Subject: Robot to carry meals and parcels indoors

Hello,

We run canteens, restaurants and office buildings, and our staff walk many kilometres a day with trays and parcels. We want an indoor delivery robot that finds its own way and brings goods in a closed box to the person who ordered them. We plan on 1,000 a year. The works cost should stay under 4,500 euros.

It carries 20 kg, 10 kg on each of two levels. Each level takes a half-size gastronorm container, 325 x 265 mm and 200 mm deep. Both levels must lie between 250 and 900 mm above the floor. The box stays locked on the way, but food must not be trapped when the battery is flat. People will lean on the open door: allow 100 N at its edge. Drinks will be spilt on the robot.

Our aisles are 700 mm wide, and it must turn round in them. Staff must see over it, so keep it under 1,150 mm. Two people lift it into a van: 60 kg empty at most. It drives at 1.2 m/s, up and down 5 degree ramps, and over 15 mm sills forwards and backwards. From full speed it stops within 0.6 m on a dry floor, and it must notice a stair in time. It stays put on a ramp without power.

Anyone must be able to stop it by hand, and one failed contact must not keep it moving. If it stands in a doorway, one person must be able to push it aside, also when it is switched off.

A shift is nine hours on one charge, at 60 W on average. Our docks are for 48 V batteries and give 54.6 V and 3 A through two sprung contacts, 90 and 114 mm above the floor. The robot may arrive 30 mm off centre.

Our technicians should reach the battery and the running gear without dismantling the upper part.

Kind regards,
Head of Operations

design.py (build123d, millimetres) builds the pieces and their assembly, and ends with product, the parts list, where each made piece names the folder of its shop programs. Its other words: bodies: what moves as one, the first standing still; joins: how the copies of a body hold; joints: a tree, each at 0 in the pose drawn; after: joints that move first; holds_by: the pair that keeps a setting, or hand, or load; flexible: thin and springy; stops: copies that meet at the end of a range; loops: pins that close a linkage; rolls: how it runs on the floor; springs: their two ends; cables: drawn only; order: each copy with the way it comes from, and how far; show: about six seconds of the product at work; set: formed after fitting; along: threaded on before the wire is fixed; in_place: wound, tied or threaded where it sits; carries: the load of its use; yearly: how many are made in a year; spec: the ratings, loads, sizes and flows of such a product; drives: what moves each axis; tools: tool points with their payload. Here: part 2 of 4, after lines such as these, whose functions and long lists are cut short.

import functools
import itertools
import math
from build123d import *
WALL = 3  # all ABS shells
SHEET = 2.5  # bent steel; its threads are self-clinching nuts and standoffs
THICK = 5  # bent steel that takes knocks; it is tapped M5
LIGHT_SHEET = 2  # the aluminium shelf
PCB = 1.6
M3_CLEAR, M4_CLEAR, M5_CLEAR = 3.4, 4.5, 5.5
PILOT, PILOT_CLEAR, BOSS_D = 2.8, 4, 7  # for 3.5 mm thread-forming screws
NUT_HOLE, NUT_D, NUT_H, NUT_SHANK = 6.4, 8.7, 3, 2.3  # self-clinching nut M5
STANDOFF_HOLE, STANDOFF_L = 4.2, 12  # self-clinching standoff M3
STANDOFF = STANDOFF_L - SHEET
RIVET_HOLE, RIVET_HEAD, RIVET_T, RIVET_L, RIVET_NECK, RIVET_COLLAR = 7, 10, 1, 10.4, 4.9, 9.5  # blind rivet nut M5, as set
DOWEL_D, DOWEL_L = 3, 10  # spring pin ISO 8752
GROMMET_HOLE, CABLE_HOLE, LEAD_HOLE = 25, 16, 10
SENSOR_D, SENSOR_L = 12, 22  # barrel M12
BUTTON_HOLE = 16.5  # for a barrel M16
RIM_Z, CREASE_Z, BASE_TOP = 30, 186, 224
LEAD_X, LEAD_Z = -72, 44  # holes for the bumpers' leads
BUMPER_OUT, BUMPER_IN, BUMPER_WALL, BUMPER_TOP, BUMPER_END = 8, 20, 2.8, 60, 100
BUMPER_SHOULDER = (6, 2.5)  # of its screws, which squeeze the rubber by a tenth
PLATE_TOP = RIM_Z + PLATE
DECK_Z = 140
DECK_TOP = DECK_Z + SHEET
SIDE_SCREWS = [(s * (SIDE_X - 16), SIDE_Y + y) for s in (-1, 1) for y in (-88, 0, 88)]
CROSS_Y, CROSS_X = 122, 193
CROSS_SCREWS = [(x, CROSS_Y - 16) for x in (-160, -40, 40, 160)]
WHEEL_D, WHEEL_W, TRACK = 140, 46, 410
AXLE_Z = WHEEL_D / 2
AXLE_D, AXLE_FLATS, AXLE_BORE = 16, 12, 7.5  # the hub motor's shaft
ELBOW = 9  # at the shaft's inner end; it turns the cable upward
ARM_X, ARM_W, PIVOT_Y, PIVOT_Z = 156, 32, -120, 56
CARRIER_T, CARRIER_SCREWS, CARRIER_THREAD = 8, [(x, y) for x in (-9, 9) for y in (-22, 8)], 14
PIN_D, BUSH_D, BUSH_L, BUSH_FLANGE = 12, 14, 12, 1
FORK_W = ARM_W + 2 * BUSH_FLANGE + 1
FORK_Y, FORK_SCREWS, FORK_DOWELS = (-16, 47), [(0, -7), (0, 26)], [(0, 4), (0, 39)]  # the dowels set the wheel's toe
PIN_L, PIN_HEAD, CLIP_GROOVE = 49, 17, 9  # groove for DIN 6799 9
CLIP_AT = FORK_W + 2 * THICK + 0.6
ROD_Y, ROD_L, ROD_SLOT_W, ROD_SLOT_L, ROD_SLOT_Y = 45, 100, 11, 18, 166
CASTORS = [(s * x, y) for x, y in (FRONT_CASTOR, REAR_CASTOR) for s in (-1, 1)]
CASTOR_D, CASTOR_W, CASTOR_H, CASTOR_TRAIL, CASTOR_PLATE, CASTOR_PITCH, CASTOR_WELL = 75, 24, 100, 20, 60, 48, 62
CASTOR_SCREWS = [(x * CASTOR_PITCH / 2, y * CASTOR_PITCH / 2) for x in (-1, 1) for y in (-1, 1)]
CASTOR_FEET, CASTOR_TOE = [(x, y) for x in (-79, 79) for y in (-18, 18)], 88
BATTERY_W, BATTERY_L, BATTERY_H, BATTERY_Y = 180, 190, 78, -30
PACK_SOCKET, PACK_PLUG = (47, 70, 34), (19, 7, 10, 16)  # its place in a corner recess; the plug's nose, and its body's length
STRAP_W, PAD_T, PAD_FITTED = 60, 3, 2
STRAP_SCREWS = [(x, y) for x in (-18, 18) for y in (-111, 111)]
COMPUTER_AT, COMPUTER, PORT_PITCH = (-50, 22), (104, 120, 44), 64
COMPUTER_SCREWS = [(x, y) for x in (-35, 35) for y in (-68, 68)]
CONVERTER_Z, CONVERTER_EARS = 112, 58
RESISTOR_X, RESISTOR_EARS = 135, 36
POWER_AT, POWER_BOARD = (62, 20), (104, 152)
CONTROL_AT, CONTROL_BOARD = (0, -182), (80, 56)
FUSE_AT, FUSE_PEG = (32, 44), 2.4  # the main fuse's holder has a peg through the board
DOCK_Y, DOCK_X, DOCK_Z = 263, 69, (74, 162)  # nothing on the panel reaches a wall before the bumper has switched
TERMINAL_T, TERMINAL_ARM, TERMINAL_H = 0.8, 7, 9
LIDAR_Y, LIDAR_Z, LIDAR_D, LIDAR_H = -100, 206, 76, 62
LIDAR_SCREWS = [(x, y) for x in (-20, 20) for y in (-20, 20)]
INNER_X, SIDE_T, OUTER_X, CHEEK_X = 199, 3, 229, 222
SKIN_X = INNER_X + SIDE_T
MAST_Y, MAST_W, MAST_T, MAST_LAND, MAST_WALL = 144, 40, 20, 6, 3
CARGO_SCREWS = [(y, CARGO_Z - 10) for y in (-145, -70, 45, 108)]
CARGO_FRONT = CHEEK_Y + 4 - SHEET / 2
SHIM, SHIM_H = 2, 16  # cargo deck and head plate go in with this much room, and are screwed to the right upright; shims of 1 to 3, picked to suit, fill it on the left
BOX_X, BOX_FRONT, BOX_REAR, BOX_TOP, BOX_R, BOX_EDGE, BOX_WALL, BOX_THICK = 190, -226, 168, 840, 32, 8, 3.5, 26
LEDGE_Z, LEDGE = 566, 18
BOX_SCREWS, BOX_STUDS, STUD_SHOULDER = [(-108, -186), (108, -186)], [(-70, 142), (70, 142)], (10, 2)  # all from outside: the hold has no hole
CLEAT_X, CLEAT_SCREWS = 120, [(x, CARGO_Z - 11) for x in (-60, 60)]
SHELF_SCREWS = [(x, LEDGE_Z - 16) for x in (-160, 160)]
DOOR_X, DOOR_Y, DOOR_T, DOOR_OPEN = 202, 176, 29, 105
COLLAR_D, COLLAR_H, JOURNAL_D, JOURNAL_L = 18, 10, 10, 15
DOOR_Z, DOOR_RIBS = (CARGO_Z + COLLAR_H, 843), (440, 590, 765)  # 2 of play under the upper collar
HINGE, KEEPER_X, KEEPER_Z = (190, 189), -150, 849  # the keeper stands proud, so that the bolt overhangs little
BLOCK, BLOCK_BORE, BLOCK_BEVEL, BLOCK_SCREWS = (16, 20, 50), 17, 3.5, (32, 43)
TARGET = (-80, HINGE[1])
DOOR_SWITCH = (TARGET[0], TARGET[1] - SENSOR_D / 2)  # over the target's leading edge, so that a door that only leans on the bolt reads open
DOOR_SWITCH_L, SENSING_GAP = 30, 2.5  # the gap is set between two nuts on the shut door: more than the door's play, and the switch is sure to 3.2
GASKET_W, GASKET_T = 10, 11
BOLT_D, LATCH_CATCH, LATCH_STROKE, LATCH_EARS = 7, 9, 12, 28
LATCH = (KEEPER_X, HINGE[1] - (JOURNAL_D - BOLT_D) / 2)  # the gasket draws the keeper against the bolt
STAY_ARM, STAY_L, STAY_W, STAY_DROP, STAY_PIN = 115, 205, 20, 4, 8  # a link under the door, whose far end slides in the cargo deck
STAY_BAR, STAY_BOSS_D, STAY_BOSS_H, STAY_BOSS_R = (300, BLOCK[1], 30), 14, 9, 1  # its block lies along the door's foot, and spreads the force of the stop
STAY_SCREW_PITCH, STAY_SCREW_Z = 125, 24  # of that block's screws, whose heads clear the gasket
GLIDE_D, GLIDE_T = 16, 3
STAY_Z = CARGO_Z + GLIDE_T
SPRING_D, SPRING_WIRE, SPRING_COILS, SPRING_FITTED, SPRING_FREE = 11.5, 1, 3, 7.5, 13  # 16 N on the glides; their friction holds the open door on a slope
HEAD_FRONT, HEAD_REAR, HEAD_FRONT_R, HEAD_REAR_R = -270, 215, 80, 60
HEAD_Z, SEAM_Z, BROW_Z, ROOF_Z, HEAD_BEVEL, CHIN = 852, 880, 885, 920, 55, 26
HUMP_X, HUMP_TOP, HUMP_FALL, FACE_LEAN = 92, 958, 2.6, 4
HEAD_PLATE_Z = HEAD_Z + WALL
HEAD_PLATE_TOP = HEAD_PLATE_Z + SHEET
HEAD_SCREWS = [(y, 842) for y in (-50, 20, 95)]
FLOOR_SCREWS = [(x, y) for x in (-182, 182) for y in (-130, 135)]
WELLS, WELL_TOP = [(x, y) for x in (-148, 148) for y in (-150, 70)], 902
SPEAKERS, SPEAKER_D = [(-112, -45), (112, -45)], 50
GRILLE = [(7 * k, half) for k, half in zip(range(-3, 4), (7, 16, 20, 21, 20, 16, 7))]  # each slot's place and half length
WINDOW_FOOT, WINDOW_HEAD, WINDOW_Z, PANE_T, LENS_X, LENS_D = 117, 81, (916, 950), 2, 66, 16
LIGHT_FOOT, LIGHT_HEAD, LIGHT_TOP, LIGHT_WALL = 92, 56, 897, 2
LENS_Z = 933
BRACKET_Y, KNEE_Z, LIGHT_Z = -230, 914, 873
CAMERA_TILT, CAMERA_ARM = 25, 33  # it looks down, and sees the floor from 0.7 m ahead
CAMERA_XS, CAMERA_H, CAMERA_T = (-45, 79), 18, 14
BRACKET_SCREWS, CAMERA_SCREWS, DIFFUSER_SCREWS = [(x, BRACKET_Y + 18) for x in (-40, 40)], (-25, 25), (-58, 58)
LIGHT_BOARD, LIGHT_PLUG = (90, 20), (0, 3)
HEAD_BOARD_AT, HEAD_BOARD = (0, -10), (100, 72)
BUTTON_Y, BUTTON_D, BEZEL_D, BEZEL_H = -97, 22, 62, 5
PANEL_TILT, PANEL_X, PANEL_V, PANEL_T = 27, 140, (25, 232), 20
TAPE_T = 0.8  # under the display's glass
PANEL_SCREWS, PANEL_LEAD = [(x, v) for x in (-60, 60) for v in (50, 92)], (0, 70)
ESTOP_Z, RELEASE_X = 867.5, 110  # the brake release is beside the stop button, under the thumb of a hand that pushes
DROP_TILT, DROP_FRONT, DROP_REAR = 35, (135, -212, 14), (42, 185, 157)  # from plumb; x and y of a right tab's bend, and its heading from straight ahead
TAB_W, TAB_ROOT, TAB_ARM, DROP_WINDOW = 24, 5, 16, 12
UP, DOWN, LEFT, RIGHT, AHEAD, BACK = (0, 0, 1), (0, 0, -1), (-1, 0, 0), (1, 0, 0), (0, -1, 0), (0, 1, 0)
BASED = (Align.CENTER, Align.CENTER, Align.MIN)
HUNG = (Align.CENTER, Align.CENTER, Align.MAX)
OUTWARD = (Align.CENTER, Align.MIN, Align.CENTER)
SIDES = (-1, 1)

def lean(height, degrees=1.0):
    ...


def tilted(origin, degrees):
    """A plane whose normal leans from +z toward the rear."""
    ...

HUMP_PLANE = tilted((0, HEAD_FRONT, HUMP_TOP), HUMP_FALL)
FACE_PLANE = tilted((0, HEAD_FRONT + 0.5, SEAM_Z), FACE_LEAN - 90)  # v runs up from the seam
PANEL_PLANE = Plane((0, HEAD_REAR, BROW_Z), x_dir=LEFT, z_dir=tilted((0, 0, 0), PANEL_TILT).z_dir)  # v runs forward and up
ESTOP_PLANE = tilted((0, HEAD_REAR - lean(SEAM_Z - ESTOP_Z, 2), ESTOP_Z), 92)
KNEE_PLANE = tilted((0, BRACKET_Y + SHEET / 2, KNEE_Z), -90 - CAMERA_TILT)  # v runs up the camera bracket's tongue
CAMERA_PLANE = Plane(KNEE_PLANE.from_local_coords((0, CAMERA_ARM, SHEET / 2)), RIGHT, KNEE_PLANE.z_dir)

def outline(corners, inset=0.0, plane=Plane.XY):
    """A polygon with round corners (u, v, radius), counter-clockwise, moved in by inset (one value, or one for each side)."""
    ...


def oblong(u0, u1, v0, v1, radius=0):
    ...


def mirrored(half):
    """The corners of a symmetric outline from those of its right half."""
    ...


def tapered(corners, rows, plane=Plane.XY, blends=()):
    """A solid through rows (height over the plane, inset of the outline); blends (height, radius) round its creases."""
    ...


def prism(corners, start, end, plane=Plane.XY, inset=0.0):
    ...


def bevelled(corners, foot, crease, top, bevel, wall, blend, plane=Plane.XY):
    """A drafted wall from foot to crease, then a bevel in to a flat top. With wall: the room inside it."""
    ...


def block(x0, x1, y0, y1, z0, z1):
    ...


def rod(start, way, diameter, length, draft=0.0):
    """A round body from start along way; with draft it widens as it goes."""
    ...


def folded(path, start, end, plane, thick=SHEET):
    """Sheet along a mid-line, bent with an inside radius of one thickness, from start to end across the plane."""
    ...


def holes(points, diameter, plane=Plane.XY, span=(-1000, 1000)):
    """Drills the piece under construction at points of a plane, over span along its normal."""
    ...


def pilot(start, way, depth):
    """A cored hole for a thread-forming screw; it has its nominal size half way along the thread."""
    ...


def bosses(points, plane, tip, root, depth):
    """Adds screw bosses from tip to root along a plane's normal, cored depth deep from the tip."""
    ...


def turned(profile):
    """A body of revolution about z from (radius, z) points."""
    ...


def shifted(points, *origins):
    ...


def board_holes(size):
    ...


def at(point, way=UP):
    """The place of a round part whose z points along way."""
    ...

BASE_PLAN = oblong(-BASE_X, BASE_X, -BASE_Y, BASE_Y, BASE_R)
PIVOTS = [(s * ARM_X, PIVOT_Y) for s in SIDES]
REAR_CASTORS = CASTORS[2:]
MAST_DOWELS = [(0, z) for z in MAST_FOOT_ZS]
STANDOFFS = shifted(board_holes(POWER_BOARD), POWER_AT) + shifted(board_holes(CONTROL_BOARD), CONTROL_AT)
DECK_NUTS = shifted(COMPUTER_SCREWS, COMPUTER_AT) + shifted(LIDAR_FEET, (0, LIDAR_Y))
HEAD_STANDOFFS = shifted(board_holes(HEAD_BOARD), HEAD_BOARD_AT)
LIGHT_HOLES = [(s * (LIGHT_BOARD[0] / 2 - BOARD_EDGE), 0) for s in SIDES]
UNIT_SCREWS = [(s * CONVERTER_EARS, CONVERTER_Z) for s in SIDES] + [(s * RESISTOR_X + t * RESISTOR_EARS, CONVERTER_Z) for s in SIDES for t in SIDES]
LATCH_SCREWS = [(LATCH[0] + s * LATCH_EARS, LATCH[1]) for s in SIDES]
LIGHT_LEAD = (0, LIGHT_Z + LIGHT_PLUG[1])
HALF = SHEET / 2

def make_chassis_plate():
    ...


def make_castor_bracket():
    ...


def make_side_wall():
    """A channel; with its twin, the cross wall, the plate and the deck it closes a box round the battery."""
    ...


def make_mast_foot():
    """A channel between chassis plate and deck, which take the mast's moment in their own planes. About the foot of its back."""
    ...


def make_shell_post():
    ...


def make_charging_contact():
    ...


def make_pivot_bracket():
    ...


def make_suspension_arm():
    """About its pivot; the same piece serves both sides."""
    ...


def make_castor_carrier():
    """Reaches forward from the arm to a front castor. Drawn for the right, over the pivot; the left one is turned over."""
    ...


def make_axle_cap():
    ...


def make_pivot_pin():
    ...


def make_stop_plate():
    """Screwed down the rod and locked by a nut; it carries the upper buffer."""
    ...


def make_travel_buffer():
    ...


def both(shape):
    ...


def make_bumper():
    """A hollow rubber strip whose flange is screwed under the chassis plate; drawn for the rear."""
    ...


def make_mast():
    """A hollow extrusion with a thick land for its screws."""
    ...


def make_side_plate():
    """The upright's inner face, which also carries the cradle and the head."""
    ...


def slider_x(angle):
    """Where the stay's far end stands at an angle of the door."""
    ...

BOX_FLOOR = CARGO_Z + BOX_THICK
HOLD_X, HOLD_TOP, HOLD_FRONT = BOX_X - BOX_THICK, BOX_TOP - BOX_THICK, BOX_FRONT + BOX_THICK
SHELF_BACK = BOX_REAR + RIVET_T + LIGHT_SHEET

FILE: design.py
def make_shelf():
    """Lies on the ledges of the hold."""
    front, rear, mid = HOLD_FRONT + 5, SHELF_BACK - LIGHT_SHEET / 2, LEDGE_Z + LIGHT_SHEET / 2
    width = lambda y: HOLD_X - 4.2 - lean(BOX_REAR - y)
    lip, high, wide = width(front) - 12, mid + 16, width(rear)
    x, z = SHELF_SCREWS[1]
    ears = mirrored([(x - 24, z + 2, 4), (x - 12, z - 8, 4), (x + 8, z - 8, 4), (x + 8, z + 8, 4), (wide, z + 8, 2), (wide, LEDGE_Z - LIGHT_SHEET, 0)])
    with BuildPart() as shelf:
        add(folded([(front, high), (front, mid), (0, mid)], -lip, lip, Plane.YZ, LIGHT_SHEET))
        add(prism(oblong(-lip, lip, LEDGE_Z - 9, high, 5), -300, 300, Plane.XZ), mode=Mode.INTERSECT)
        add(prism(mirrored([(width(front), front + 7, 4), (wide, rear - 7, 0)]), LEDGE_Z, LEDGE_Z + LIGHT_SHEET))
        add(folded([(rear - 7, mid), (rear, mid), (rear, z + 10)], -wide, wide, Plane.YZ, LIGHT_SHEET))
        add(prism(ears, -SHELF_BACK, LIGHT_SHEET - SHELF_BACK, Plane.XZ))
        holes(SHELF_SCREWS, M5_CLEAR + 1, Plane.XZ, (-SHELF_BACK, -BOX_REAR))
    return shelf.part


DOOR = oblong(-DOOR_X, DOOR_X, *DOOR_Z, 4)
DOOR_BACK = DOOR_Y + WALL
DOOR_DRAFTS = (3, 1, 3, 1)  # more at the foot and the top, where the mould shuts off
BLOCKS = [(HINGE[0], DOOR_Z[0], 1), (HINGE[0], DOOR_Z[1], -1), (KEEPER_X, KEEPER_Z, -1)]  # x, z of the mouth, and the way in
BLOCK_HOLES = [(x, z + way * step) for x, z, way in BLOCKS for step in BLOCK_SCREWS]
STAY_X = HINGE[0] - STAY_ARM
STAY_BLOCKS = [(STAY_X, DOOR_Z[0], 1), (TARGET[0], DOOR_Z[1], -1)]
STAY_ENDS = (STAY_ARM - BLOCK[0] / 2 - STAY_BAR[0], STAY_ARM - BLOCK[0] / 2)  # of the stay's block, from its boss; it butts on the lower hinge's block
STAY_SCREWS = [(sum(STAY_ENDS) / 2 + k * STAY_SCREW_PITCH, STAY_SCREW_Z) for k in (-1, 0, 1)]
STAY_HOLES = shifted(STAY_SCREWS, (STAY_X, DOOR_Z[0] - STAY_DROP)) + [(TARGET[0], DOOR_Z[1] - step) for step in BLOCK_SCREWS]


def make_door_panel():
    """Cemented to the skin's rim and ribs, so that the door is a closed box and doesn't twist."""
    with BuildPart() as panel:
        add(prism(DOOR, -DOOR_BACK, -DOOR_Y, Plane.XZ))
        holes(BLOCK_HOLES + STAY_HOLES, M4_CLEAR, Plane.XZ)
    return panel.part


@functools.cache
def door_body(wall=0):
    face = DOOR_Y + DOOR_T
    with BuildPart() as body:
        add(tapered(DOOR, [(-y, tuple(wall + lean(y - DOOR_BACK, draft) for draft in DOOR_DRAFTS)) for y in (DOOR_BACK - wall, face - wall)], Plane.XZ, [(wall - face, 3.4 - wall * 0.97)]))
        add(tapered(oblong(-160, -128, 630, 740, 12), [(-face - 1, -wall), (16 + wall - face, 1 - wall)], Plane.XZ, [(16 + wall - face, 4 + wall)]), mode=Mode.SUBTRACT)  # finger pull
    return body.part


def make_door_skin():
    with BuildPart() as skin:
        add(door_body())
        add(door_body(WALL), mode=Mode.SUBTRACT)
        for x, _, way in BLOCKS + STAY_BLOCKS:  # notches, which take the blocks' side loads and let the stay's boss through
            z = DOOR_Z[0] if way > 0 else DOOR_Z[1]
            add(tapered(oblong(x - BLOCK[0] / 2 - 0.2, x + BLOCK[0] / 2 + 0.2, z - 5, z + 5), [(1 - DOOR_BACK, -0.4), (-DOOR_BACK - BLOCK[1] - 0.5, 0)], Plane.XZ), mode=Mode.SUBTRACT)
        add([tapered(oblong(2 - DOOR_X, DOOR_X - 2, z - 0.9, z + 0.9), [(WALL - DOOR_Y - DOOR_T, 0), (-DOOR_BACK, 0.22)], Plane.XZ) for z in DOOR_RIBS])
    return skin.part


BLOCK_FACE = DOOR_BACK - HINGE[1]
BLOCK_SECTION = [(BLOCK_FACE + BLOCK_BEVEL, 0, 0), (BLOCK_FACE + BLOCK[1], 0, 0), (BLOCK_FACE + BLOCK[1], BLOCK[2], 0), (BLOCK_FACE, BLOCK[2], 0), (BLOCK_FACE, BLOCK_BEVEL, 0)]


def make_door_block():
    """Acetal: two are the door's bearings, the third is the latch's keeper, whose bevel lifts the bolt. About the mouth of its bore."""
    face = BLOCK_FACE
    with BuildPart() as piece:
        add(prism(BLOCK_SECTION, -BLOCK[0] / 2, BLOCK[0] / 2, Plane.YZ))
        add(turned([(0, 0), (JOURNAL_D / 2 + 0.55, 0), (JOURNAL_D / 2 + 0.05, 0.5), (JOURNAL_D / 2 + 0.05, BLOCK_BORE), (0, BLOCK_BORE + 3)]), mode=Mode.SUBTRACT)
        holes([(0, z) for z in BLOCK_SCREWS], PILOT, Plane.XZ, (-face - 14, -face))
    return piece.part


def make_target_block():
    """Steel, in the door's top: its flat end, 16 x 20, is the door switch's target. About the middle of that end."""
    face = BLOCK_FACE
    with BuildPart() as piece:
        add(block(-BLOCK[0] / 2, BLOCK[0] / 2, face, face + BLOCK[1], 0, BLOCK[2] + STAY_DROP))
        holes([(0, STAY_DROP + z) for z in BLOCK_SCREWS], 4, Plane.XZ, (-face - 10, -face))
        holes([(0, STAY_DROP + z) for z in BLOCK_SCREWS], 3.3, Plane.XZ, (-face - 13, -face))
    return piece.part


def make_stay_block():
    """A bar in the door's foot, whose boss looks out through the skin; the stay turns on a shoulder screw under it. About the screw's seat."""
    face, (_, depth, height) = BLOCK_FACE, STAY_BAR
    with BuildPart() as piece:
        add(block(*STAY_ENDS, face, face + depth, STAY_BOSS_H, height))
        Cylinder(STAY_BOSS_D / 2, STAY_BOSS_H, align=BASED)
        fillet(piece.edges().filter_by(GeomType.CIRCLE).sort_by(Axis.Z)[-1], STAY_BOSS_R)
        holes([(0, 0)], 5, span=(0, 11))
        holes([(0, 0)], 4.2, span=(0, 14))
        holes(STAY_SCREWS, 4, Plane.XZ, (-face - 10, -face))
        holes(STAY_SCREWS, 3.3, Plane.XZ, (-face - 13, -face))
    return piece.part


def make_stay_link():
    """About its eye under the door."""
    with BuildPart() as link:
        add(prism(oblong(-STAY_L - STAY_W / 2, STAY_W / 2, -STAY_W / 2, STAY_W / 2, 8), 0, SHEET))
        holes([(0, 0)], STAY_PIN + 0.3)
        holes([(-STAY_L, 0)], NUT_HOLE)
    return link.part


def make_stay_spring():
    with BuildPart() as spring:
        Cylinder(SPRING_D / 2, SPRING_FITTED, align=BASED)
        Hole(SPRING_D / 2 - SPRING_WIRE)
    return spring.part


DOOR_PIN_PROFILE = [(JOURNAL_D / 2 - 1, JOURNAL_L), (JOURNAL_D / 2 - 0.05, JOURNAL_L - 1), (JOURNAL_D / 2 - 0.05, 0), (COLLAR_D / 2, 0)]


def make_door_pin():
    with BuildPart() as pin:
        add(turned([(0, JOURNAL_L), *DOOR_PIN_PROFILE, (COLLAR_D / 2, -COLLAR_H), (0, -COLLAR_H)]))
        holes([(0, 0)], 5, span=(-COLLAR_H, 10 - COLLAR_H))
        holes([(0, 0)], 4.2, span=(-COLLAR_H, 13 - COLLAR_H))
    return pin.part


def make_door_gasket():
    """A hollow D profile with a wall of 1.2, squeezed from 11 to 8 on the flat of the box's rim; it pushes with 20 N at the latch. Its hollow isn't drawn"""
    out = 6 + GASKET_W
    frame = oblong(-HOLD_X - out, HOLD_X + out, BOX_FLOOR - out, HOLD_TOP + out, 34)
    with BuildPart() as gasket:
        add(prism(frame, -DOOR_Y, GASKET_T - DOOR_Y, Plane.XZ))
        add(prism(frame, -DOOR_Y, GASKET_T - DOOR_Y, Plane.XZ, GASKET_W), mode=Mode.SUBTRACT)
        fillet(gasket.edges().group_by(Axis.Y)[0], GASKET_W / 2 - 0.5)
    return gasket.part


# ---------------------------------------------------------------- head

HEAD_PLAN = mirrored([(OUTER_X, HEAD_FRONT, HEAD_FRONT_R), (OUTER_X, HEAD_REAR, HEAD_REAR_R)])
LIGHT = mirrored([(LIGHT_FOOT, HEAD_Z + 1, 3), (LIGHT_HEAD, LIGHT_TOP, 10)])
WINDOW = mirrored([(WINDOW_FOOT, WINDOW_Z[0] - SEAM_Z, 5), (WINDOW_HEAD, WINDOW_Z[1] - SEAM_Z, 22)])
HEAD_FLANGE_Y = (-68, 110)


def tab_plane(side, x, y, heading):
    """Upright through a drop sensor's tab, about the middle of its bend: u runs outward, v up."""
    out = Vector(side * math.sin(math.radians(heading)), -math.cos(math.radians(heading)), 0)
    return Plane((side * x, y, HEAD_PLATE_Z + HALF), x_dir=out, z_dir=out.cross(Vector(UP)))


def tab_seat(tab):
    """The underside of a tab, about its hole: u runs up the tab, and the normal is the sensor's beam."""
    along = tab.x_dir * math.cos(math.radians(DROP_TILT)) + tab.y_dir * math.sin(math.radians(DROP_TILT))
    beam = along.cross(tab.z_dir)
    return Plane(tab.origin + along * TAB_ARM + beam * HALF, x_dir=along, z_dir=beam)


def tab_edge(bend, x):
    """y of the head plate's edge at x, where it runs along the root of a right tab."""
    u, v, heading = bend
    return v + ((x - u) * math.sin(math.radians(heading)) + TAB_ROOT) / math.cos(math.radians(heading))


def beam_at(seat, z):
    """x and y of a drop sensor's beam at a height."""
    point = seat.origin + seat.z_dir * (z - seat.origin.Z) / seat.z_dir.Z
    return point.X, point.Y


TABS = [tab_plane(s, *bend) for bend in (DROP_FRONT, DROP_REAR) for s in SIDES]
DROP_SEATS = [tab_seat(tab) for tab in TABS]


@functools.cache
def head_top_body(wall=0):
    """The head over its seam: a bevelled roof with a hump along its middle, cut off at the rear by the panel's seat."""
    rise, front = HUMP_TOP + 2 - SEAM_Z, HEAD_FRONT + 0.5
    flank = HUMP_X + rise
    sides = (wall * 1.4, 0, wall * 1.4, wall)
    with BuildPart() as hump:
        add(tapered(mirrored([(flank, front, 0), (flank, HEAD_REAR - 30, 0)]), [(SEAM_Z, sides), (SEAM_Z + rise, (sides[0] + rise, 0, sides[2] + rise, wall + lean(rise, FACE_LEAN)))]))
        split(bisect_by=HUMP_PLANE.offset(-wall), keep=Keep.BOTTOM)
        fillet([e for e in hump.edges() if e.length > 300 and e.center().Z > BROW_Z], 24 - wall)
        fillet(hump.faces().sort_by(Axis.Y)[0].edges().sort_by(Axis.Z)[1:], 5 - wall)
        split(bisect_by=Plane.XY.offset(BROW_Z - 3), keep=Keep.TOP)
    with BuildPart() as body:
        add(bevelled(HEAD_PLAN, SEAM_Z, BROW_Z, ROOF_Z, HEAD_BEVEL, wall, (4.5, 20)))
        add(hump.part & prism(HEAD_PLAN, SEAM_Z, HUMP_TOP + 5, inset=wall + 0.3))
        split(bisect_by=PANEL_PLANE.offset(-wall), keep=Keep.BOTTOM)
    return body.part


def window_opening():
    """The pane's recess and the opening behind it, which a slide forms."""
    return [tapered(WINDOW, [(-1, -0.2), (5, -0.6)], FACE_PLANE), tapered(WINDOW, [(-WALL - 0.5, 4.2), (0, 3.8)], FACE_PLANE)]


def light_opening():
    room = prism(mirrored([(LIGHT_FOOT, HEAD_Z + 1, 0), LIGHT[1]]), -BRACKET_Y - 3, 300, Plane.XZ, (-0.6, -0.6, -0.6, -4))
    return room.split(tilted((0, BRACKET_Y + 1, HEAD_PLATE_Z), 85), Keep.BOTTOM)


def head_top_moulding():
    with BuildPart() as shell:
        add(head_top_body())
        add(head_top_body(WALL), mode=Mode.SUBTRACT)
        add([*window_opening(), light_opening()], mode=Mode.SUBTRACT)
        bosses(WELLS, Plane.XY, WELL_TOP, ROOF_Z - WALL, ROOF_Z - WALL - WELL_TOP)
        holes([(0, BUTTON_Y)], BUTTON_D + 1)
    return shell.part


def make_head_top():
    with BuildPart() as shell:
        add(head_top_moulding())
        holes(PANEL_SCREWS, PILOT_CLEAR, PANEL_PLANE, (-WALL - 1, 1))
        holes([PANEL_LEAD], CABLE_HOLE, PANEL_PLANE, (-WALL - 1, 1))
    return shell.part


@functools.cache
def head_floor_body(wall=0):
    """The head under its seam, with a chin in front."""
    high = SEAM_Z - HEAD_Z
    slopes = [2 / high, lean(1, 2), 2 / high, CHIN / high]
    inset = lambda z: tuple(slope * (SEAM_Z - z) + wall * math.hypot(1, slope) for slope in slopes)
    with BuildPart() as body:
        add(tapered(HEAD_PLAN, [(HEAD_Z + wall, inset(HEAD_Z + wall)), (SEAM_Z + wall, inset(SEAM_Z + wall))]))
    return body.part


def screw_wells(wall=0):
    return [rod((x, y, WELL_TOP - WALL + wall), DOWN, 8.5 + 1.6 * wall, WELL_TOP - WALL + wall - HEAD_Z, 1) for x, y in WELLS]


def head_floor_moulding():
    with BuildPart() as shell:
        add(head_floor_body())
        add(head_floor_body(WALL), mode=Mode.SUBTRACT)
        add(screw_wells(WALL))
        add([rod((x, y, WELL_TOP + 2.5), DOWN, BOSS_D + 4.5, 2.5, 3) for x, y in WELLS])  # sockets, which locate the top by its bosses
        add([rod((x, y, WELL_TOP), UP, BOSS_D + 0.4, 2.5, 8) for x, y in WELLS], mode=Mode.SUBTRACT)
        add(screw_wells() + [light_opening()], mode=Mode.SUBTRACT)
        for x, y in SPEAKERS:
            add(rod((x, y, HEAD_PLATE_Z + 2.5), DOWN, SPEAKER_D + 4, 2.5, 2))
            add(rod((x, y, HEAD_PLATE_Z), UP, SPEAKER_D + 0.4, 3, 2), mode=Mode.SUBTRACT)
            add([prism(oblong(x - half, x + half, y + step - 2.25, y + step + 2.25, 2), HEAD_Z, HEAD_PLATE_Z) for step, half in GRILLE], mode=Mode.SUBTRACT)
        add(both(prism(oblong(INNER_X - 7 - SHIM, INNER_X + 0.5, HEAD_FLANGE_Y[0] - 1, HEAD_FLANGE_Y[1] + 1, 1), HEAD_Z, HEAD_PLATE_Z)), mode=Mode.SUBTRACT)
        add(both(prism(oblong(SKIN_X + MAST_LAND, SKIN_X + MAST_T - MAST_WALL, MAST_Y - 17, MAST_Y + 17, 3), HEAD_Z, HEAD_PLATE_Z)), mode=Mode.SUBTRACT)
        holes(WELLS, PILOT_CLEAR)
        holes(FLOOR_SCREWS, M5_CLEAR + 1)
        holes([LATCH, *LATCH_SCREWS, *BRACKET_SCREWS], NUT_D + 2)
        holes([HINGE], COLLAR_D + 2)
        holes([DOOR_SWITCH], SENSOR_D + 5)
        holes([beam_at(seat, HEAD_Z + WALL / 2) for seat in DROP_SEATS], DROP_WINDOW, span=(HEAD_Z, HEAD_PLATE_Z))
    return shell.part


def make_head_floor():
    with BuildPart() as shell:
        add(head_floor_moulding())
        holes([(0, 0), (RELEASE_X, 0)], BUTTON_HOLE, ESTOP_PLANE, (-WALL - 1, 1))  # stop button and brake release
    return shell.part


def make_head_plate():
    """Ties the uprights together and carries all that is in the head.."""
    top, side, low = HEAD_PLATE_Z + HALF, INNER_X - HALF, HEAD_SCREWS[0][1] - 10
    edge, tilt = INNER_X - 9, math.radians(DROP_TILT)
    nose = [(x, tab_edge(DROP_FRONT, x), 15) for x in (52, edge)]
    notch = [(x, tab_edge(DROP_REAR, x), 3) for x in (68, 22)]
    with BuildPart() as plate:
        add(prism(mirrored([*nose, (edge, 166, 5), (HINGE[0] + 10, 175, 5), (HINGE[0] + 10, 203, 12), (68, 203, 4), *notch, (22, 160, 8)]), HEAD_PLATE_Z, HEAD_PLATE_TOP))
        add(folded([(SHIM - side, low), (SHIM - side, top), (side, top), (side, low)], -HEAD_FLANGE_Y[1], -HEAD_FLANGE_Y[0], Plane.XZ))
        for tab, seat in zip(TABS, DROP_SEATS):
            add(folded([(-TAB_ROOT - 2, 0), (0, 0), (TAB_ARM * math.cos(tilt), TAB_ARM * math.sin(tilt))], -TAB_W / 2, TAB_W / 2, tab))
            add(prism([(0, -TAB_W / 2, 0), (11, -TAB_W / 2, 10), (11, TAB_W / 2, 10), (0, TAB_W / 2, 0)], -SHEET, 0, seat))
            holes([(0, 0)], SENSOR_D + 0.5, seat, (-SHEET - 1, 1))
        add(both(prism(oblong(62, 170, -180, 150, 15), HEAD_Z, SEAM_Z)), mode=Mode.SUBTRACT)
        add([prism(oblong(-38, 38, y0, y1, 12), HEAD_Z, SEAM_Z) for y0, y1 in ((-180, -62), (42, 135))], mode=Mode.SUBTRACT)
        holes(HEAD_SCREWS, NUT_HOLE, Plane.YZ)
        holes(FLOOR_SCREWS + BRACKET_SCREWS + LATCH_SCREWS, NUT_HOLE)
        holes(HEAD_STANDOFFS, STANDOFF_HOLE)
        holes([HINGE], M5_CLEAR)
        holes([LATCH], BOLT_D + 2)
        holes([DOOR_SWITCH], SENSOR_D + 0.5)
    return plate.part


def make_camera_bracket():
    """Carries the depth camera, the light board and the diffuser.."""
    face, foot, tip = BRACKET_Y + HALF, HEAD_PLATE_TOP + HALF, KNEE_PLANE.from_local_coords((0, CAMERA_ARM + 7, 0))
    with BuildPart() as bracket:
        add(folded([(tip.Y, tip.Z), (face, KNEE_Z), (face, foot), (BRACKET_Y + 28, foot)], -68, 68, Plane.YZ))
        add(prism(mirrored([(68, HEAD_Z, 0), (68, 885, 10), (36, KNEE_Z - 10, 8), (36, HUMP_TOP, 0)]), 190, 260, Plane.XZ), mode=Mode.INTERSECT)
        holes(BRACKET_SCREWS, M5_CLEAR)
        holes([(x, 0) for x in CAMERA_SCREWS], M3_CLEAR, CAMERA_PLANE, (-SHEET - 1, 1))
        holes([(x, LIGHT_Z) for x in DIFFUSER_SCREWS], PILOT_CLEAR, Plane.XZ)
        holes(shifted(LIGHT_HOLES, (0, LIGHT_Z)), STANDOFF_HOLE, Plane.XZ)
        holes([LIGHT_LEAD], LEAD_HOLE, Plane.XZ)
    return bracket.part


DIFFUSER_FACE = Plane((0, HEAD_FRONT + 3, LIGHT_TOP), x_dir=RIGHT, z_dir=(0, -1, -lean(1, 24)))


@functools.cache
def diffuser_body(wall=0):
    with BuildPart() as body:
        add(tapered(LIGHT, [(-BRACKET_Y - wall, wall), (-HEAD_FRONT, wall + lean(40))], Plane.XZ))
        split(bisect_by=DIFFUSER_FACE.offset(-wall), keep=Keep.BOTTOM)
    return body.part


def make_diffuser():
    with BuildPart() as diffuser:
        add(diffuser_body())
        add(diffuser_body(LIGHT_WALL), mode=Mode.SUBTRACT)
        add([rod((x, BRACKET_Y, LIGHT_Z), AHEAD, BOSS_D - 1, 40, 0.8) & diffuser_body(LIGHT_WALL / 2) for x in DIFFUSER_SCREWS])
        add([pilot((x, BRACKET_Y, LIGHT_Z), AHEAD, 24) for x in DIFFUSER_SCREWS], mode=Mode.SUBTRACT)
    return diffuser.part


def make_window():
    with BuildPart() as pane:
        add(prism(WINDOW, 0, PANE_T, inset=0.2))
        holes([(LENS_X, LENS_Z - SEAM_Z)], LENS_D + 0.2)
    return pane.part


BEZEL_PROFILE = [(BEZEL_D / 2 - 10, BEZEL_H), (BEZEL_D / 2, 1.5)]


def make_button_bezel():
    with BuildPart() as bezel:
        add(turned([(0, BEZEL_H), *BEZEL_PROFILE, (BEZEL_D / 2, 0), (0, 0)]))
        Hole((BUTTON_D + 0.5) / 2)
    return bezel.part


PANEL = oblong(-PANEL_X, PANEL_X, *PANEL_V, 16)


@functools.cache
def panel_body(wall=0):
    """In the plane of its seat, open toward +z."""
    return bevelled(PANEL, -PANEL_T, -10, 0, 11, wall, (6, 8), Plane((0, 0, 0), x_dir=LEFT, z_dir=DOWN))


def make_panel_housing():
    with BuildPart() as housing:
        add(panel_body())
        add(panel_body(WALL), mode=Mode.SUBTRACT)
        bosses(PANEL_SCREWS, Plane.XY, 11.5, WALL, 11.5)
        holes([PANEL_LEAD], CABLE_HOLE)
    return housing.part


def make_display_tape():
    with BuildPart() as tape:
        add(prism(PANEL, 0, TAPE_T, inset=0.5))
        add(prism(PANEL, 0, TAPE_T, inset=WALL + 2), mode=Mode.SUBTRACT)
    return tape.part


def circuit_board(size, fixings):
    with BuildPart() as board:
        with BuildSketch():
            RectangleRounded(*size, 2)
        extrude(amount=PCB)
        holes(fixings, 3.2)
    return board.part


def make_power_board():
    with BuildPart() as board:
        add(circuit_board(POWER_BOARD, board_holes(POWER_BOARD)))
        holes([FUSE_AT], FUSE_PEG)
    return board.part


def make_control_board():
    return circuit_board(CONTROL_BOARD, board_holes(CONTROL_BOARD))


def make_light_board():
    return circuit_board(LIGHT_BOARD, LIGHT_HOLES)


# ---------------------------------------------------------------- bought units, to their catalogue sizes

def make_motor_stator():
    """The hub motor's fixed part: hollow shaft with two flats, wound core and driver. z points outward from the tyre's middle."""
    inner, shoulder = ARM_X - ARM_W / 2 - 1 - TRACK / 2, ARM_X + ARM_W / 2 + 1.5 - TRACK / 2
    with BuildPart() as stator:
        add(turned([(0, inner), (AXLE_D / 2, inner), (AXLE_D / 2, shoulder), (8.5, shoulder), (8.5, -16), (11, -16), (11, -13), (31, -13), (31, -11), (11, -11), (11, -10), (33, -10),
                    (33, -15), (48.5, -15), (48.5, 15), (33, 15), (33, -6), (11, -6), (11, 16), (8.5, 16), (8.5, 25), (0, 25)]))
        with PolarLocations(45, 27):
            Box(8, 2, 30, mode=Mode.SUBTRACT)
        add([block(s * (AXLE_FLATS / 2 + 3) - 3, s * (AXLE_FLATS / 2 + 3) + 3, -10, 10, inner, shoulder) for s in SIDES], mode=Mode.SUBTRACT)
        add(block(-AXLE_FLATS / 2, ELBOW, -5, 5, inner - ELBOW, inner))
        holes([(0, 0)], AXLE_BORE, span=(inner - ELBOW / 2, -8))
        add(rod((-1, 0, inner - ELBOW / 2), RIGHT, 7, ELBOW + 1), mode=Mode.SUBTRACT)
    return stator.part


def make_motor_brake():
    """The brake's magnet, on the stator. It pulls the armature on until its coil has current."""
    with BuildPart() as brake:
        add(turned([(11, -6), (31.5, -6), (31.5, 12), (27, 12), (27, 10), (20, 10), (20, 12), (11, 12)]))
    return brake.part


def make_motor_armature():
    """The brake's armature, on a leaf spring at the rotor's hub."""
    with BuildPart() as armature:
        add(turned([(14, 12.3), (31.5, 12.3), (31.5, 15.5), (22, 15.5), (22, 16), (18, 16), (18, 15.5), (14, 15.5)]))
    return armature.part


def make_motor_rotor():
    """Magnet drum and outer cover."""
    with BuildPart() as rotor:
        add(turned([(49.2, -18), (56, -18), (56, 22), (44, 22), (26, 28.5), (0, 28.5), (0, 26), (17.5, 26), (17.5, 16), (22, 16), (24, 19), (49.2, 18)]))
    return rotor.part


def make_motor_cover():
    with BuildPart() as cover:
        add(turned([(56, -18), (24, -19), (22, -16), (17.5, -16), (17.5, -26), (8.7, -26), (8.7, -27), (26, -27), (44, -22), (56, -22)]))
    return cover.part


def make_motor_bearing():
    """6003-2RS."""
    with BuildPart() as bearing:
        Cylinder(17.5, 10, align=BASED)
        Hole(8.53)
        for z in (0, 10):
            with Locations((0, 0, z)):
                Torus(13, 1, mode=Mode.SUBTRACT)
    return bearing.part


def make_motor_tyre():
    with BuildPart() as tyre:
        with BuildSketch(Plane.XZ):
            add(outline([(56, -WHEEL_W / 2, 0), (WHEEL_D / 2, -WHEEL_W / 2, 7), (WHEEL_D / 2, WHEEL_W / 2, 7), (56, WHEEL_W / 2, 0)]))
            with Locations((WHEEL_D / 2, -10), (WHEEL_D / 2, 10)):
                Rectangle(4, 2.5, mode=Mode.SUBTRACT)
        revolve(axis=Axis.Z)
    return tyre.part


CASTOR_AXLE = (0, CASTOR_TRAIL, CASTOR_D / 2 - CASTOR_H)


def make_castor_plate():
    with BuildPart() as plate:
        with BuildSketch():
            RectangleRounded(CASTOR_PLATE, CASTOR_PLATE, 5)
        extrude(amount=-2)
        add(turned([(0, -2), (14.5, -2), (18.5, -5.9), (4, -5.9), (4, -12.2), (6, -12.2), (4, -14), (0, -14)]))  # ball race and king pin
        holes(CASTOR_SCREWS, M5_CLEAR)
    return plate.part


def make_castor_fork():
    _, y, z = CASTOR_AXLE
    half = CASTOR_W / 2 + 2.5
    with BuildPart() as fork:
        add(folded([(-half, z - 9), (-half, -11), (half, -11), (half, z - 9)], -40, 40, Plane.XZ, 2))
        add(prism([(y - 7, z - 8, 7), (y + 9, z - 8, 7), (20, -9, 0), (-19, -9, 0), (-19, -18, 5)], -20, 20, Plane.YZ), mode=Mode.INTERSECT)
        add(turned([(0, -10), (19, -10), (18.5, -6), (0, -6)]))
        holes([(0, 0)], 8.2, span=(-13, 0))
        add([rod((-half - 4, y, z), RIGHT, 6, 2 * half + 8), *both(rod((half + 1, y, z), RIGHT, 10, 3))])
    return fork.part


def make_castor_wheel():
    with BuildPart() as wheel:
        Cylinder(CASTOR_D / 2, CASTOR_W)
        fillet(wheel.edges().filter_by(GeomType.CIRCLE), 4)
        with Locations((0, 0, CASTOR_W / 2), (0, 0, -CASTOR_W / 2)):
            Cylinder(CASTOR_D / 2 - 9, 8, mode=Mode.SUBTRACT)
        Cylinder(8, CASTOR_W + 2.6)
        Hole(3.1)
    return wheel.part


def make_bush():
    with BuildPart() as bush:
        add(turned([(PIN_D / 2 + 0.02, BUSH_FLANGE), (10, BUSH_FLANGE), (10, 0), (BUSH_D / 2, 0), (BUSH_D / 2, BUSH_FLANGE - BUSH_L), (PIN_D / 2 + 0.02, BUSH_FLANGE - BUSH_L)]))
    return bush.part


def make_clip():
    with BuildPart() as clip:
        with BuildSketch():
            Circle(9.25)
            Circle(CLIP_GROOVE / 2, mode=Mode.SUBTRACT)
            Polygon((-3.8, 0), (-6, -10), (6, -10), (3.8, 0), align=None, mode=Mode.SUBTRACT)
        extrude(amount=1.1)
    return clip.part

def make_battery():
    (x, y, z), (wide, deep, high, _) = PACK_SOCKET, PACK_PLUG
    with BuildPart() as pack:
        Box(BATTERY_W, BATTERY_L + 8, BATTERY_H + 4, align=BASED)
        fillet(pack.edges().filter_by(Axis.Z) + pack.edges().group_by(Axis.Z)[-1], 5)
        Box(STRAP_W + 0.6, 2 * BATTERY_L, 2 * BATTERY_H, align=BASED, mode=Mode.SUBTRACT)  # a waist for the strap
        Box(STRAP_W + 0.6, BATTERY_L, BATTERY_H, align=BASED)
        add(block(x - 14, BATTERY_W, y, BATTERY_L, z - 16, 2 * BATTERY_H), mode=Mode.SUBTRACT)  # the plug and its leads stay inside the chassis plate's opening
        with Locations((x, y, z)):
            Box(wide + 3, deep + 1, high + 3, align=OUTWARD)  # XT90 socket with two signal pins
        with Locations((x, y + 1, z)):
            Box(wide, deep, high, align=OUTWARD, mode=Mode.SUBTRACT)
    return pack.part


def make_battery_plug():
    """About the tip of its nose, which is a little tight in the socket."""
    wide, deep, high, body = PACK_PLUG
    with BuildPart() as plug:
        Box(wide + 0.04, deep, high, align=OUTWARD)
        with Locations((0, deep, 0)):
            Box(wide + 3, body, high + 3, align=OUTWARD)
    return plug.part


def finned(size, ears, fins):
    """A finned case on z = 0, with ears for M5 screws."""
    width, length, height = size
    with BuildPart() as case:
        Box(width, length, height, align=BASED)
        with Locations((0, 0, height)), GridLocations(width / (fins + 1), 0, fins, 1):
            Box(width / (fins + 1) / 2, length, height / 6, align=HUNG, mode=Mode.SUBTRACT)
        with BuildSketch():
            RectangleRounded(width, 2 * max(y for _, y in ears) + 14, 4)
        extrude(amount=2)
        holes(ears, M5_CLEAR)
    return case.part


def make_computer():
    with BuildPart() as computer:
        add(finned(COMPUTER, COMPUTER_SCREWS, 12))
        with Locations((0, 0, 22)), GridLocations(PORT_PITCH, COMPUTER[1], 2, 2):
            Box(15, 4, 9)  # sockets
    return computer.part


def make_converter():
    return finned((50, 2 * CONVERTER_EARS - 16, 26), [(0, s * CONVERTER_EARS) for s in SIDES], 6)


def make_resistor():
    return finned((22, 2 * RESISTOR_EARS - 16, 16), [(0, s * RESISTOR_EARS) for s in SIDES], 3)


def make_lidar():
    with BuildPart() as lidar:
        add(turned([(0, 0), (LIDAR_D / 2, 0), (LIDAR_D / 2, 32), (LIDAR_D / 2 - 2, 34), (LIDAR_D / 2 - 2, LIDAR_H - 3), (LIDAR_D / 2 - 5, LIDAR_H), (0, LIDAR_H)]))
        holes(LIDAR_SCREWS, 3, span=(0, 8))
    return lidar.part


def make_ribbon_switch():
    """Lies along the inside of a bumper, from end to end; drawn for the rear."""
    deep = BUMPER_WALL - BUMPER_OUT
    with BuildPart() as ribbon:
        add(prism(BASE_PLAN, LEAD_Z - 7, LEAD_Z + 7, inset=deep))
        add(prism(BASE_PLAN, LEAD_Z - 7, LEAD_Z + 7, inset=deep + 2), mode=Mode.SUBTRACT)
        add(block(-300, 300, BUMPER_END + BUMPER_WALL + 2, 300, 0, 100), mode=Mode.INTERSECT)
    return ribbon.part


def make_camera():
    """z looks ahead from its back. Its USB socket is in the left end, clear of the bracket."""
    left, right = CAMERA_XS
    with BuildPart() as camera:
        add(prism(oblong(left, right, -CAMERA_H / 2, CAMERA_H / 2, 4), 0, CAMERA_T))
        add([rod((x, 0, CAMERA_T), UP, d, 3) for x, d in ((LENS_X, 11), (40, 9), (5, 7), (-30, 9))])
        with Locations((left, 0, CAMERA_T / 2)):
            Box(2, 9, 3.3, mode=Mode.SUBTRACT)
        holes([(x, 0) for x in CAMERA_SCREWS], 3, span=(0, 8))
    return camera.part


def make_lens_glass():
    with BuildPart() as glass:
        add(turned([(0, 0), (LENS_D / 2, 0), (LENS_D / 2, PANE_T), (LENS_D / 2 - 2, PANE_T), (LENS_D / 2 - 3, 1), (0, 1)]))
    return glass.part


def make_display():
    with BuildPart() as display:
        add(prism(PANEL, PANEL_T, PANEL_T + 2, inset=0.5))  # cover glass
        middle = sum(PANEL_V) / 2
        add(prism(oblong(-116, 116, middle - 76, middle + 76), PANEL_T - 6, PANEL_T))
        add(prism(oblong(-108.5, 108.5, middle - 68, middle + 68), PANEL_T + 1.8, PANEL_T + 2), mode=Mode.SUBTRACT)  # active area, 217 x 136
    return display.part


def make_head_computer():
    with BuildPart() as board:
        add(circuit_board(HEAD_BOARD, board_holes(HEAD_BOARD)))
        with Locations((0, 0, PCB)):
            Box(40, 36, 12, align=BASED)
            with GridLocations(20, HEAD_BOARD[1] - 10, 3, 2):
                Box(14, 10, 8, align=BASED)  # sockets
            with GridLocations(HEAD_BOARD[0] - 8, 22, 2, 2):
                Box(8, 12, 8, align=BASED)
        with Locations((0, 0, PCB + 12)), GridLocations(5, 0, 7, 1):
            Box(2.5, 36, 8, align=HUNG, mode=Mode.SUBTRACT)
    return board.part


def make_speaker():
    with BuildPart() as speaker:
        add(turned([(0, 5), (8, 5), (SPEAKER_D / 2 - 3, 0), (SPEAKER_D / 2, 0), (SPEAKER_D / 2, 3), (14, 9), (14, 16), (0, 16)]))
    return speaker.part


LATCH_REACH = HEAD_PLATE_TOP - KEEPER_Z + LATCH_CATCH
LATCH_CASE, PLUNGER_D, PLUNGER = (44, 20, 30), 10, (3, 15)


def make_latch_case():
    with BuildPart() as case:
        Box(*LATCH_CASE, align=BASED)
        Box(2 * LATCH_EARS + 12, 14, 2, align=BASED)
        holes([(0, 0)], BOLT_D + 0.1, span=(0, PLUNGER[0]))
        holes([(0, 0)], PLUNGER_D + 0.1, span=(PLUNGER[0], PLUNGER[1] + LATCH_STROKE))
        holes([(s * LATCH_EARS, 0) for s in SIDES], M5_CLEAR + 1)  # wide, to set the gasket's squeeze
    return case.part


def make_latch_bolt():
    with BuildPart() as bolt:
        add(turned([(0, -LATCH_REACH), (BOLT_D / 2, -LATCH_REACH), (BOLT_D / 2, PLUNGER[0]), (PLUNGER_D / 2, PLUNGER[0]), (PLUNGER_D / 2, PLUNGER[1]), (0, PLUNGER[1])]))
        split(bisect_by=tilted((0, -3, -LATCH_REACH), -45), keep=Keep.TOP)  # a ramp 6.5 high for the closing door; shut, it lies 2.5 down in the keeper, where no card reaches it
    return bolt.part


def panel_unit(diameter, depth, head):
    """A switch or socket for a round hole: its head from (radius, z) points, and a threaded barrel behind z = 0."""
    with BuildPart() as unit:
        add(turned([(0, -depth), (diameter / 2 - 1.5, -depth), (diameter / 2 - 1.5, -14), (diameter / 2, -14), (diameter / 2, 0), *head]))
    return unit.part


def panel_nut(diameter):
    with BuildPart() as nut:
        with BuildSketch():
            RegularPolygon(diameter / 2 + 1.5, 6, major_radius=False)
            Circle(diameter / 2 + 2, mode=Mode.INTERSECT)
            Circle(diameter / 2, mode=Mode.SUBTRACT)
        extrude(amount=-3.5)
    return nut.part


def make_stop_button():
    return panel_unit(16, 30, [(10, 0), (10, 5), (6.5, 5), (6.5, 13), (15, 13), (15, 20), (13, 24.5), (8, 27), (0, 27)])


def make_call_button():
    return panel_unit(BUTTON_D, 28, [(13, 0), (13, 1), (11.5, 2), (9.5, 2), (9.5, 1.2), (9, 1.2), (9, 2), (0, 2.4)])


def make_main_switch():
    return panel_unit(22, 30, [(12.5, 0), (12.5, 1), (11.5, 2), (9.5, 2), (9.5, 1.2), (0, 1.2)])


def make_release_button():
    return panel_unit(16, 22, [(9, 0), (9, 1), (8, 1.8), (6.5, 1.8), (6.5, 1.2), (0, 1.2)])


def make_drop_sensor():
    return panel_unit(SENSOR_D, SENSOR_L, [(SENSOR_D / 2 + 1.5, 0), (SENSOR_D / 2 + 1.5, 2.5), (0, 2.5)])


def make_door_switch():
    """Threaded from its face, at z = 0, to its lead."""
    with BuildPart() as switch:
        Cylinder(SENSOR_D / 2, DOOR_SWITCH_L, align=HUNG)
    return switch.part


def make_charge_socket():
    return panel_unit(16, 18, [(9.5, 0), (9.5, 2), (8, 2), (8, 7), (6, 7), (6, -3), (0, -3)])


def ring(outer, bore, thick):
    with BuildPart() as piece:
        Cylinder(outer / 2, thick, align=BASED)
        Hole(bore / 2)
    return piece.part


def make_ring_terminal():
    with BuildPart() as terminal:
        add(ring(8, 4.3, TERMINAL_T))
        add(block(3, TERMINAL_ARM, -2, 2, 0, TERMINAL_T))
        add(rod((TERMINAL_ARM, 0, 0), UP, 4.4, TERMINAL_H))
    return terminal.part


def make_grommet(panel):
    hole, bore = GROMMET_HOLE / 2, 5.5
    with BuildPart() as grommet:
        add(turned([(bore, -2), (hole, -2), (hole + 1.5, -0.5), (hole + 1.5, 0), (hole, 0), (hole, panel), (hole + 2.5, panel), (hole + 2.5, panel + 2), (bore, panel + 2)]))
    return grommet.part


def make_cable_bush():
    seat = LEAD_HOLE / 2 - 0.05
    with BuildPart() as bush:
        add(turned([(4, -5), (4.6, -5), (seat, -4.2), (seat, 0), (6.2, 0), (6.2, 1.2), (4, 1.2)]))
        add(turned([(4.5, -5), (4.6, -5), (seat + 0.4, -3.4), (seat + 0.4, -3.1), (4.5, -3.1)]) & block(-2, 2, -6, 6, -6, 0))  # two barbs
        add(both(block(2, 2.6, -6, 6, -6, 0)), mode=Mode.SUBTRACT)
    return bush.part


def make_press_nut():
    with BuildPart() as nut:
        Cylinder(NUT_D / 2, NUT_H, align=BASED)
        Cylinder(NUT_HOLE / 2, NUT_SHANK, align=HUNG)
        Hole(2.5)
    return nut.part


def make_rivet_nut():
    """As set: its neck is folded to a collar behind the box's skin."""
    with BuildPart() as nut:
        Cylinder(RIVET_HEAD / 2, RIVET_T, align=BASED)
        Cylinder(RIVET_HOLE / 2, RIVET_L, align=HUNG)
        add(rod((0, 0, -BOX_WALL), DOWN, RIVET_COLLAR, RIVET_NECK - BOX_WALL))
        Hole(2.5)
        holes([(0, 0)], 5.6, span=(-RIVET_NECK, RIVET_T))
    return nut.part


def make_dowel():
    """Spring pin ISO 8752, as it sits in its hole."""
    with BuildPart() as pin:
        Cylinder(DOWEL_D / 2, DOWEL_L, align=BASED)
        chamfer(pin.edges().filter_by(GeomType.CIRCLE), 0.3)
        Hole(DOWEL_D / 2 - 0.6)
        Box(0.4, DOWEL_D, 2 * DOWEL_L, align=OUTWARD, mode=Mode.SUBTRACT)
    return pin.part


def shoulder_screw(d, length, shoulder, head):
    """With a low, wide head; shoulder: diameter and length."""
    with BuildPart() as screw:
        Cylinder(head / 2, 2, align=BASED)
        Cylinder(shoulder[0] / 2, shoulder[1], align=HUNG)
        Cylinder(d / 2, shoulder[1] + length, align=HUNG)
        with BuildSketch(Plane.XY.offset(2)):
            RegularPolygon(0.3 * d, 6, major_radius=False)
        extrude(amount=-2.5, mode=Mode.SUBTRACT)
    return screw.part


@functools.cache
def button_screw(d, length):
    """ISO 7380."""
    with BuildPart() as screw:
        with BuildSketch(Plane.XZ):
            with BuildLine():
                Polyline((0.38 * d, 0.55 * d), (0, 0.55 * d), (0, -length), (d / 2, -length), (d / 2, 0), (0.95 * d, 0), (0.95 * d, 0.08 * d))
                RadiusArc((0.95 * d, 0.08 * d), (0.38 * d, 0.55 * d), -d)
            make_face()
        revolve(axis=Axis.Z)
        with BuildSketch(Plane.XY.offset(0.55 * d)):
            RegularPolygon(0.3 * d, 6, major_radius=False)
        extrude(amount=-0.4 * d, mode=Mode.SUBTRACT)
    return screw.part


def make_tapping_screw():
    """3.5 x 13, pan head."""
    with BuildPart() as screw:
        add(turned([(0, -13), (0.35, -13), (1.75, -10.2), (1.75, 0), (3.3, 0), (3.3, 1.7), (2.25, 2.9), (0, 2.9)]))
        with Locations((0, 0, 2.9)), PolarLocations(0, 2, angular_range=180):
            Box(3.6, 0.8, 1.6, align=HUNG, mode=Mode.SUBTRACT)
    return screw.part


def make_stop_rod():
    """ISO 4017 M8."""
    with BuildPart() as bolt:
        with BuildSketch():
            RegularPolygon(6.5, 6, major_radius=False)
        extrude(amount=5.3)
        Cylinder(4, ROD_L, align=HUNG)
    return bolt.part


def make_stop_nut():
    """ISO 7040 M8."""
    with BuildPart() as nut:
        with BuildSketch():
            RegularPolygon(6.5, 6, major_radius=False)
        extrude(amount=6.8)
        Cylinder(6, 9.2, align=BASED)
        Hole(4)
    return nut.part


# ---------------------------------------------------------------- assembly

def level(points, z, way=UP):
    return [at((x, y, z), way) for x, y in points]


def facing(points, y, way):
    return [at((x, y, z), way) for x, z in points]


def sideways(points, x, way):
    """Places at points (y, z) on the left and then the right; way 1 looks outward, -1 inward."""
    return [at((s * x, y, z), (s * way, 0, 0)) for s in SIDES for y, z in points]


def upright(point, way):
    """A place whose z points along a level way, and whose y points up."""
    return Location(Plane(point, x_dir=Vector(UP).cross(Vector(way)), z_dir=way))


HUBS = [Location(Plane((s * TRACK / 2, 0, AXLE_Z), x_dir=UP, z_dir=(s, 0, 0))) for s in SIDES]
BOARD_Z = DECK_TOP + STANDOFF
HEAD_BOARD_Z = HEAD_PLATE_TOP + STANDOFF
DOCK_FACE = DOCK_Y + WALL
EAR_X = FORK_W / 2 + THICK
PACK_LEAD = (PACK_SOCKET[0], BATTERY_Y + PACK_SOCKET[1] + 1, RIM_Z + PACK_SOCKET[2])  # the tip of its plug
SWITCH_FACE = DOOR_Z[1] + STAY_DROP + SENSING_GAP
FLANGE_XS = (SHIM + SHEET - INNER_X, INNER_X - SHEET)  # inside the flanges of cargo deck and head plate
HANDS = [(1, -1, "left"), (2, 1, "right")]
SLIDER = (slider_x(0), HINGE[1])
SLIDER_SHOULDER = 2 * GLIDE_T + SHEET + SPRING_FITTED
STEP_SCREWS = {"Bumper screw": (4, 6, BUMPER_SHOULDER, 12), "Stay screw": (5, 8, (STAY_PIN, 3), 14), "Stay slider": (5, 5.5, (STAY_PIN, SLIDER_SHOULDER), 14), "Box stud": (5, 12, STUD_SHOULDER, 16)}
PRESS_NUTS = [  # the sheet, and the places of a row of nuts on it
    *[(f"Side wall-{k}", level([(x, y) for x, y in SIDE_SCREWS if x * s > 0], z, way)) for k, s, _ in HANDS for z, way in ((PLATE_TOP + SHEET, UP), (DECK_Z - SHEET, DOWN))],
    ("Cross wall-1", level(CROSS_SCREWS, PLATE_TOP + SHEET)),
    ("Cross wall-1", level(CROSS_SCREWS, DECK_Z - SHEET, DOWN)),
    ("Cross wall-1", facing(UNIT_SCREWS, CROSS_Y - SHEET, AHEAD)),
    ("Electronics deck-1", level(DECK_NUTS, DECK_Z, DOWN)),
    ("Battery strap-1", level(shifted(STRAP_SCREWS, (0, BATTERY_Y)), RIM_Z + SHEET)),
    ("Cargo deck-1", facing(CLEAT_SCREWS, CARGO_FRONT + SHEET, BACK)),
    *[(holder, [at((x, y, z), (-s, 0, 0)) for y, z in points]) for holder, points in (("Cargo deck-1", CARGO_SCREWS), ("Head plate-1", HEAD_SCREWS)) for s, x in zip(SIDES, FLANGE_XS)],
    ("Head plate-1", level(FLOOR_SCREWS, HEAD_PLATE_TOP)),
    ("Head plate-1", level(BRACKET_SCREWS + LATCH_SCREWS, HEAD_PLATE_Z, DOWN)),
    ("Stay link-1", level([SLIDER], STAY_Z + SHEET)),
]
PRESS_STANDOFFS = [
    ("Electronics deck-1", level(STANDOFFS, DECK_Z)),
    ("Head plate-1", level(HEAD_STANDOFFS, HEAD_PLATE_Z)),
    ("Camera bracket-1", facing(shifted(LIGHT_HOLES, (0, LIGHT_Z)), BRACKET_Y + SHEET, AHEAD)),
]

if __name__ == "__main__":
    m3, m4, m4_short = (button_screw(*size) for size in ((3, 8), (4, 10), (4, 8)))
    m5_short, m5, m5x16, m5x20, m5x30 = (button_screw(5, length) for length in (8, 10, 16, 20, 30))
    bumper_screw, stay_screw, stay_slider, box_stud = (shoulder_screw(*size) for size in STEP_SCREWS.values())
    castor_bracket, castor_plate, castor_fork, castor_wheel = make_castor_bracket(), make_castor_plate(), make_castor_fork(), make_castor_wheel()
    pivot_bracket, arm, cap, pin, bush, clip = make_pivot_bracket(), make_suspension_arm(), make_axle_cap(), make_pivot_pin(), make_bush(), make_clip()
    carrier, stop_plate, buffer, stop_rod, stop_nut = make_castor_carrier(), make_stop_plate(), make_travel_buffer(), make_stop_rod(), make_stop_nut()
    stator, rotor, motor_cover, bearing, tyre = make_motor_stator(), make_motor_rotor(), make_motor_cover(), make_motor_bearing(), make_motor_tyre()
    brake, armature, sensor, sensor_nut = make_motor_brake(), make_motor_armature(), make_drop_sensor(), panel_nut(SENSOR_D)
    side_wall, post, standoff, resistor, contact = make_side_wall(), make_shell_post(), ring(STANDOFF_HOLE, 3, STANDOFF_L), make_resistor(), make_charging_contact()
    bumper, ribbon, mast, mast_foot, side_plate = make_bumper(), make_ribbon_switch(), make_mast(), make_mast_foot(), make_side_plate()
    door_block, door_pin, speaker, small_nut, large_nut = make_door_block(), make_door_pin(), make_speaker(), panel_nut(16), panel_nut(22)
    tapping, press_nut, rivet_nut, dowel, terminal = make_tapping_screw(), make_press_nut(), make_rivet_nut(), make_dowel(), make_ring_terminal()
    washer, glide, grommet, mast_grommet = ring(10, 5.3, 0.5), ring(GLIDE_D, STAY_PIN + 0.2, GLIDE_T), make_grommet(SHEET), make_grommet(MAST_LAND)
    assembly = Compound(children=[
        Location() * make_chassis_plate(),  # Chassis plate-1
        *[Pos(x, y, PLATE_TOP) * castor_bracket for x, y in REAR_CASTORS],  # Castor bracket
        *[Pos(x, y, CASTOR_H) * castor_plate for x, y in CASTORS],  # Castor plate
        *[Pos(x, y, CASTOR_H) * castor_fork for x, y in CASTORS],  # Castor fork
        *[Pos(x, y, CASTOR_H) * at(CASTOR_AXLE, RIGHT) * castor_wheel for x, y in CASTORS],  # Castor wheel
        *[place * m5_short for place in level(shifted(CASTOR_SCREWS, *CASTORS), CASTOR_H - 2, DOWN)],  # Castor screw
        *[place * m5 for place in level(shifted(CASTOR_FEET, *REAR_CASTORS), RIM_Z, DOWN)],  # Castor bracket screw
        *[Pos(x, y, PLATE_TOP) * pivot_bracket for x, y in PIVOTS],  # Pivot bracket
        *[place * m5 for place in level(shifted(FORK_SCREWS, *PIVOTS), RIM_Z, DOWN)],  # Pivot bracket screw
        *[place * dowel for place in level(shifted(FORK_DOWELS, *PIVOTS), RIM_Z) + sideways(shifted(MAST_DOWELS, (MAST_Y, 0)), SKIN_X - THICK, 1)],  # Dowel
        *[Pos(x, y, PIVOT_Z) * arm for x, y in PIVOTS],  # Suspension arm
        *[Pos(s * ARM_X, PIVOT_Y, CASTOR_H + CARRIER_T * (s < 0)) * Rot(0, 90 - 90 * s, 0) * carrier for s in SIDES],  # Castor carrier
        *[place * m5x20 for place in level(shifted(CARRIER_SCREWS, *PIVOTS), CASTOR_H + CARRIER_T)],  # Carrier screw
        *[at((x + s * ARM_W / 2, y, PIVOT_Z), (s, 0, 0)) * bush for x, y in PIVOTS for s in SIDES],  # Pivot bush
        *[place * pin for place in sideways([(PIVOT_Y, PIVOT_Z)], ARM_X + EAR_X, -1)],  # Pivot pin
        *[upright((s * (ARM_X + EAR_X - CLIP_AT - 0.1), PIVOT_Y, PIVOT_Z), (-s, 0, 0)) * clip for s in SIDES],  # Pivot clip
        *[hub * stator for hub in HUBS],  # Hub motor stator
        *[hub * rotor for hub in HUBS],  # Hub motor rotor
        *[hub * motor_cover for hub in HUBS],  # Hub motor cover
        *[hub * brake for hub in HUBS],  # Hub motor brake
        *[hub * armature for hub in HUBS],  # Hub motor armature
        *[hub * Pos(0, 0, z) * bearing for hub in HUBS for z in (-26, 16)],  # Hub motor bearing
        *[hub * tyre for hub in HUBS],  # Drive tyre
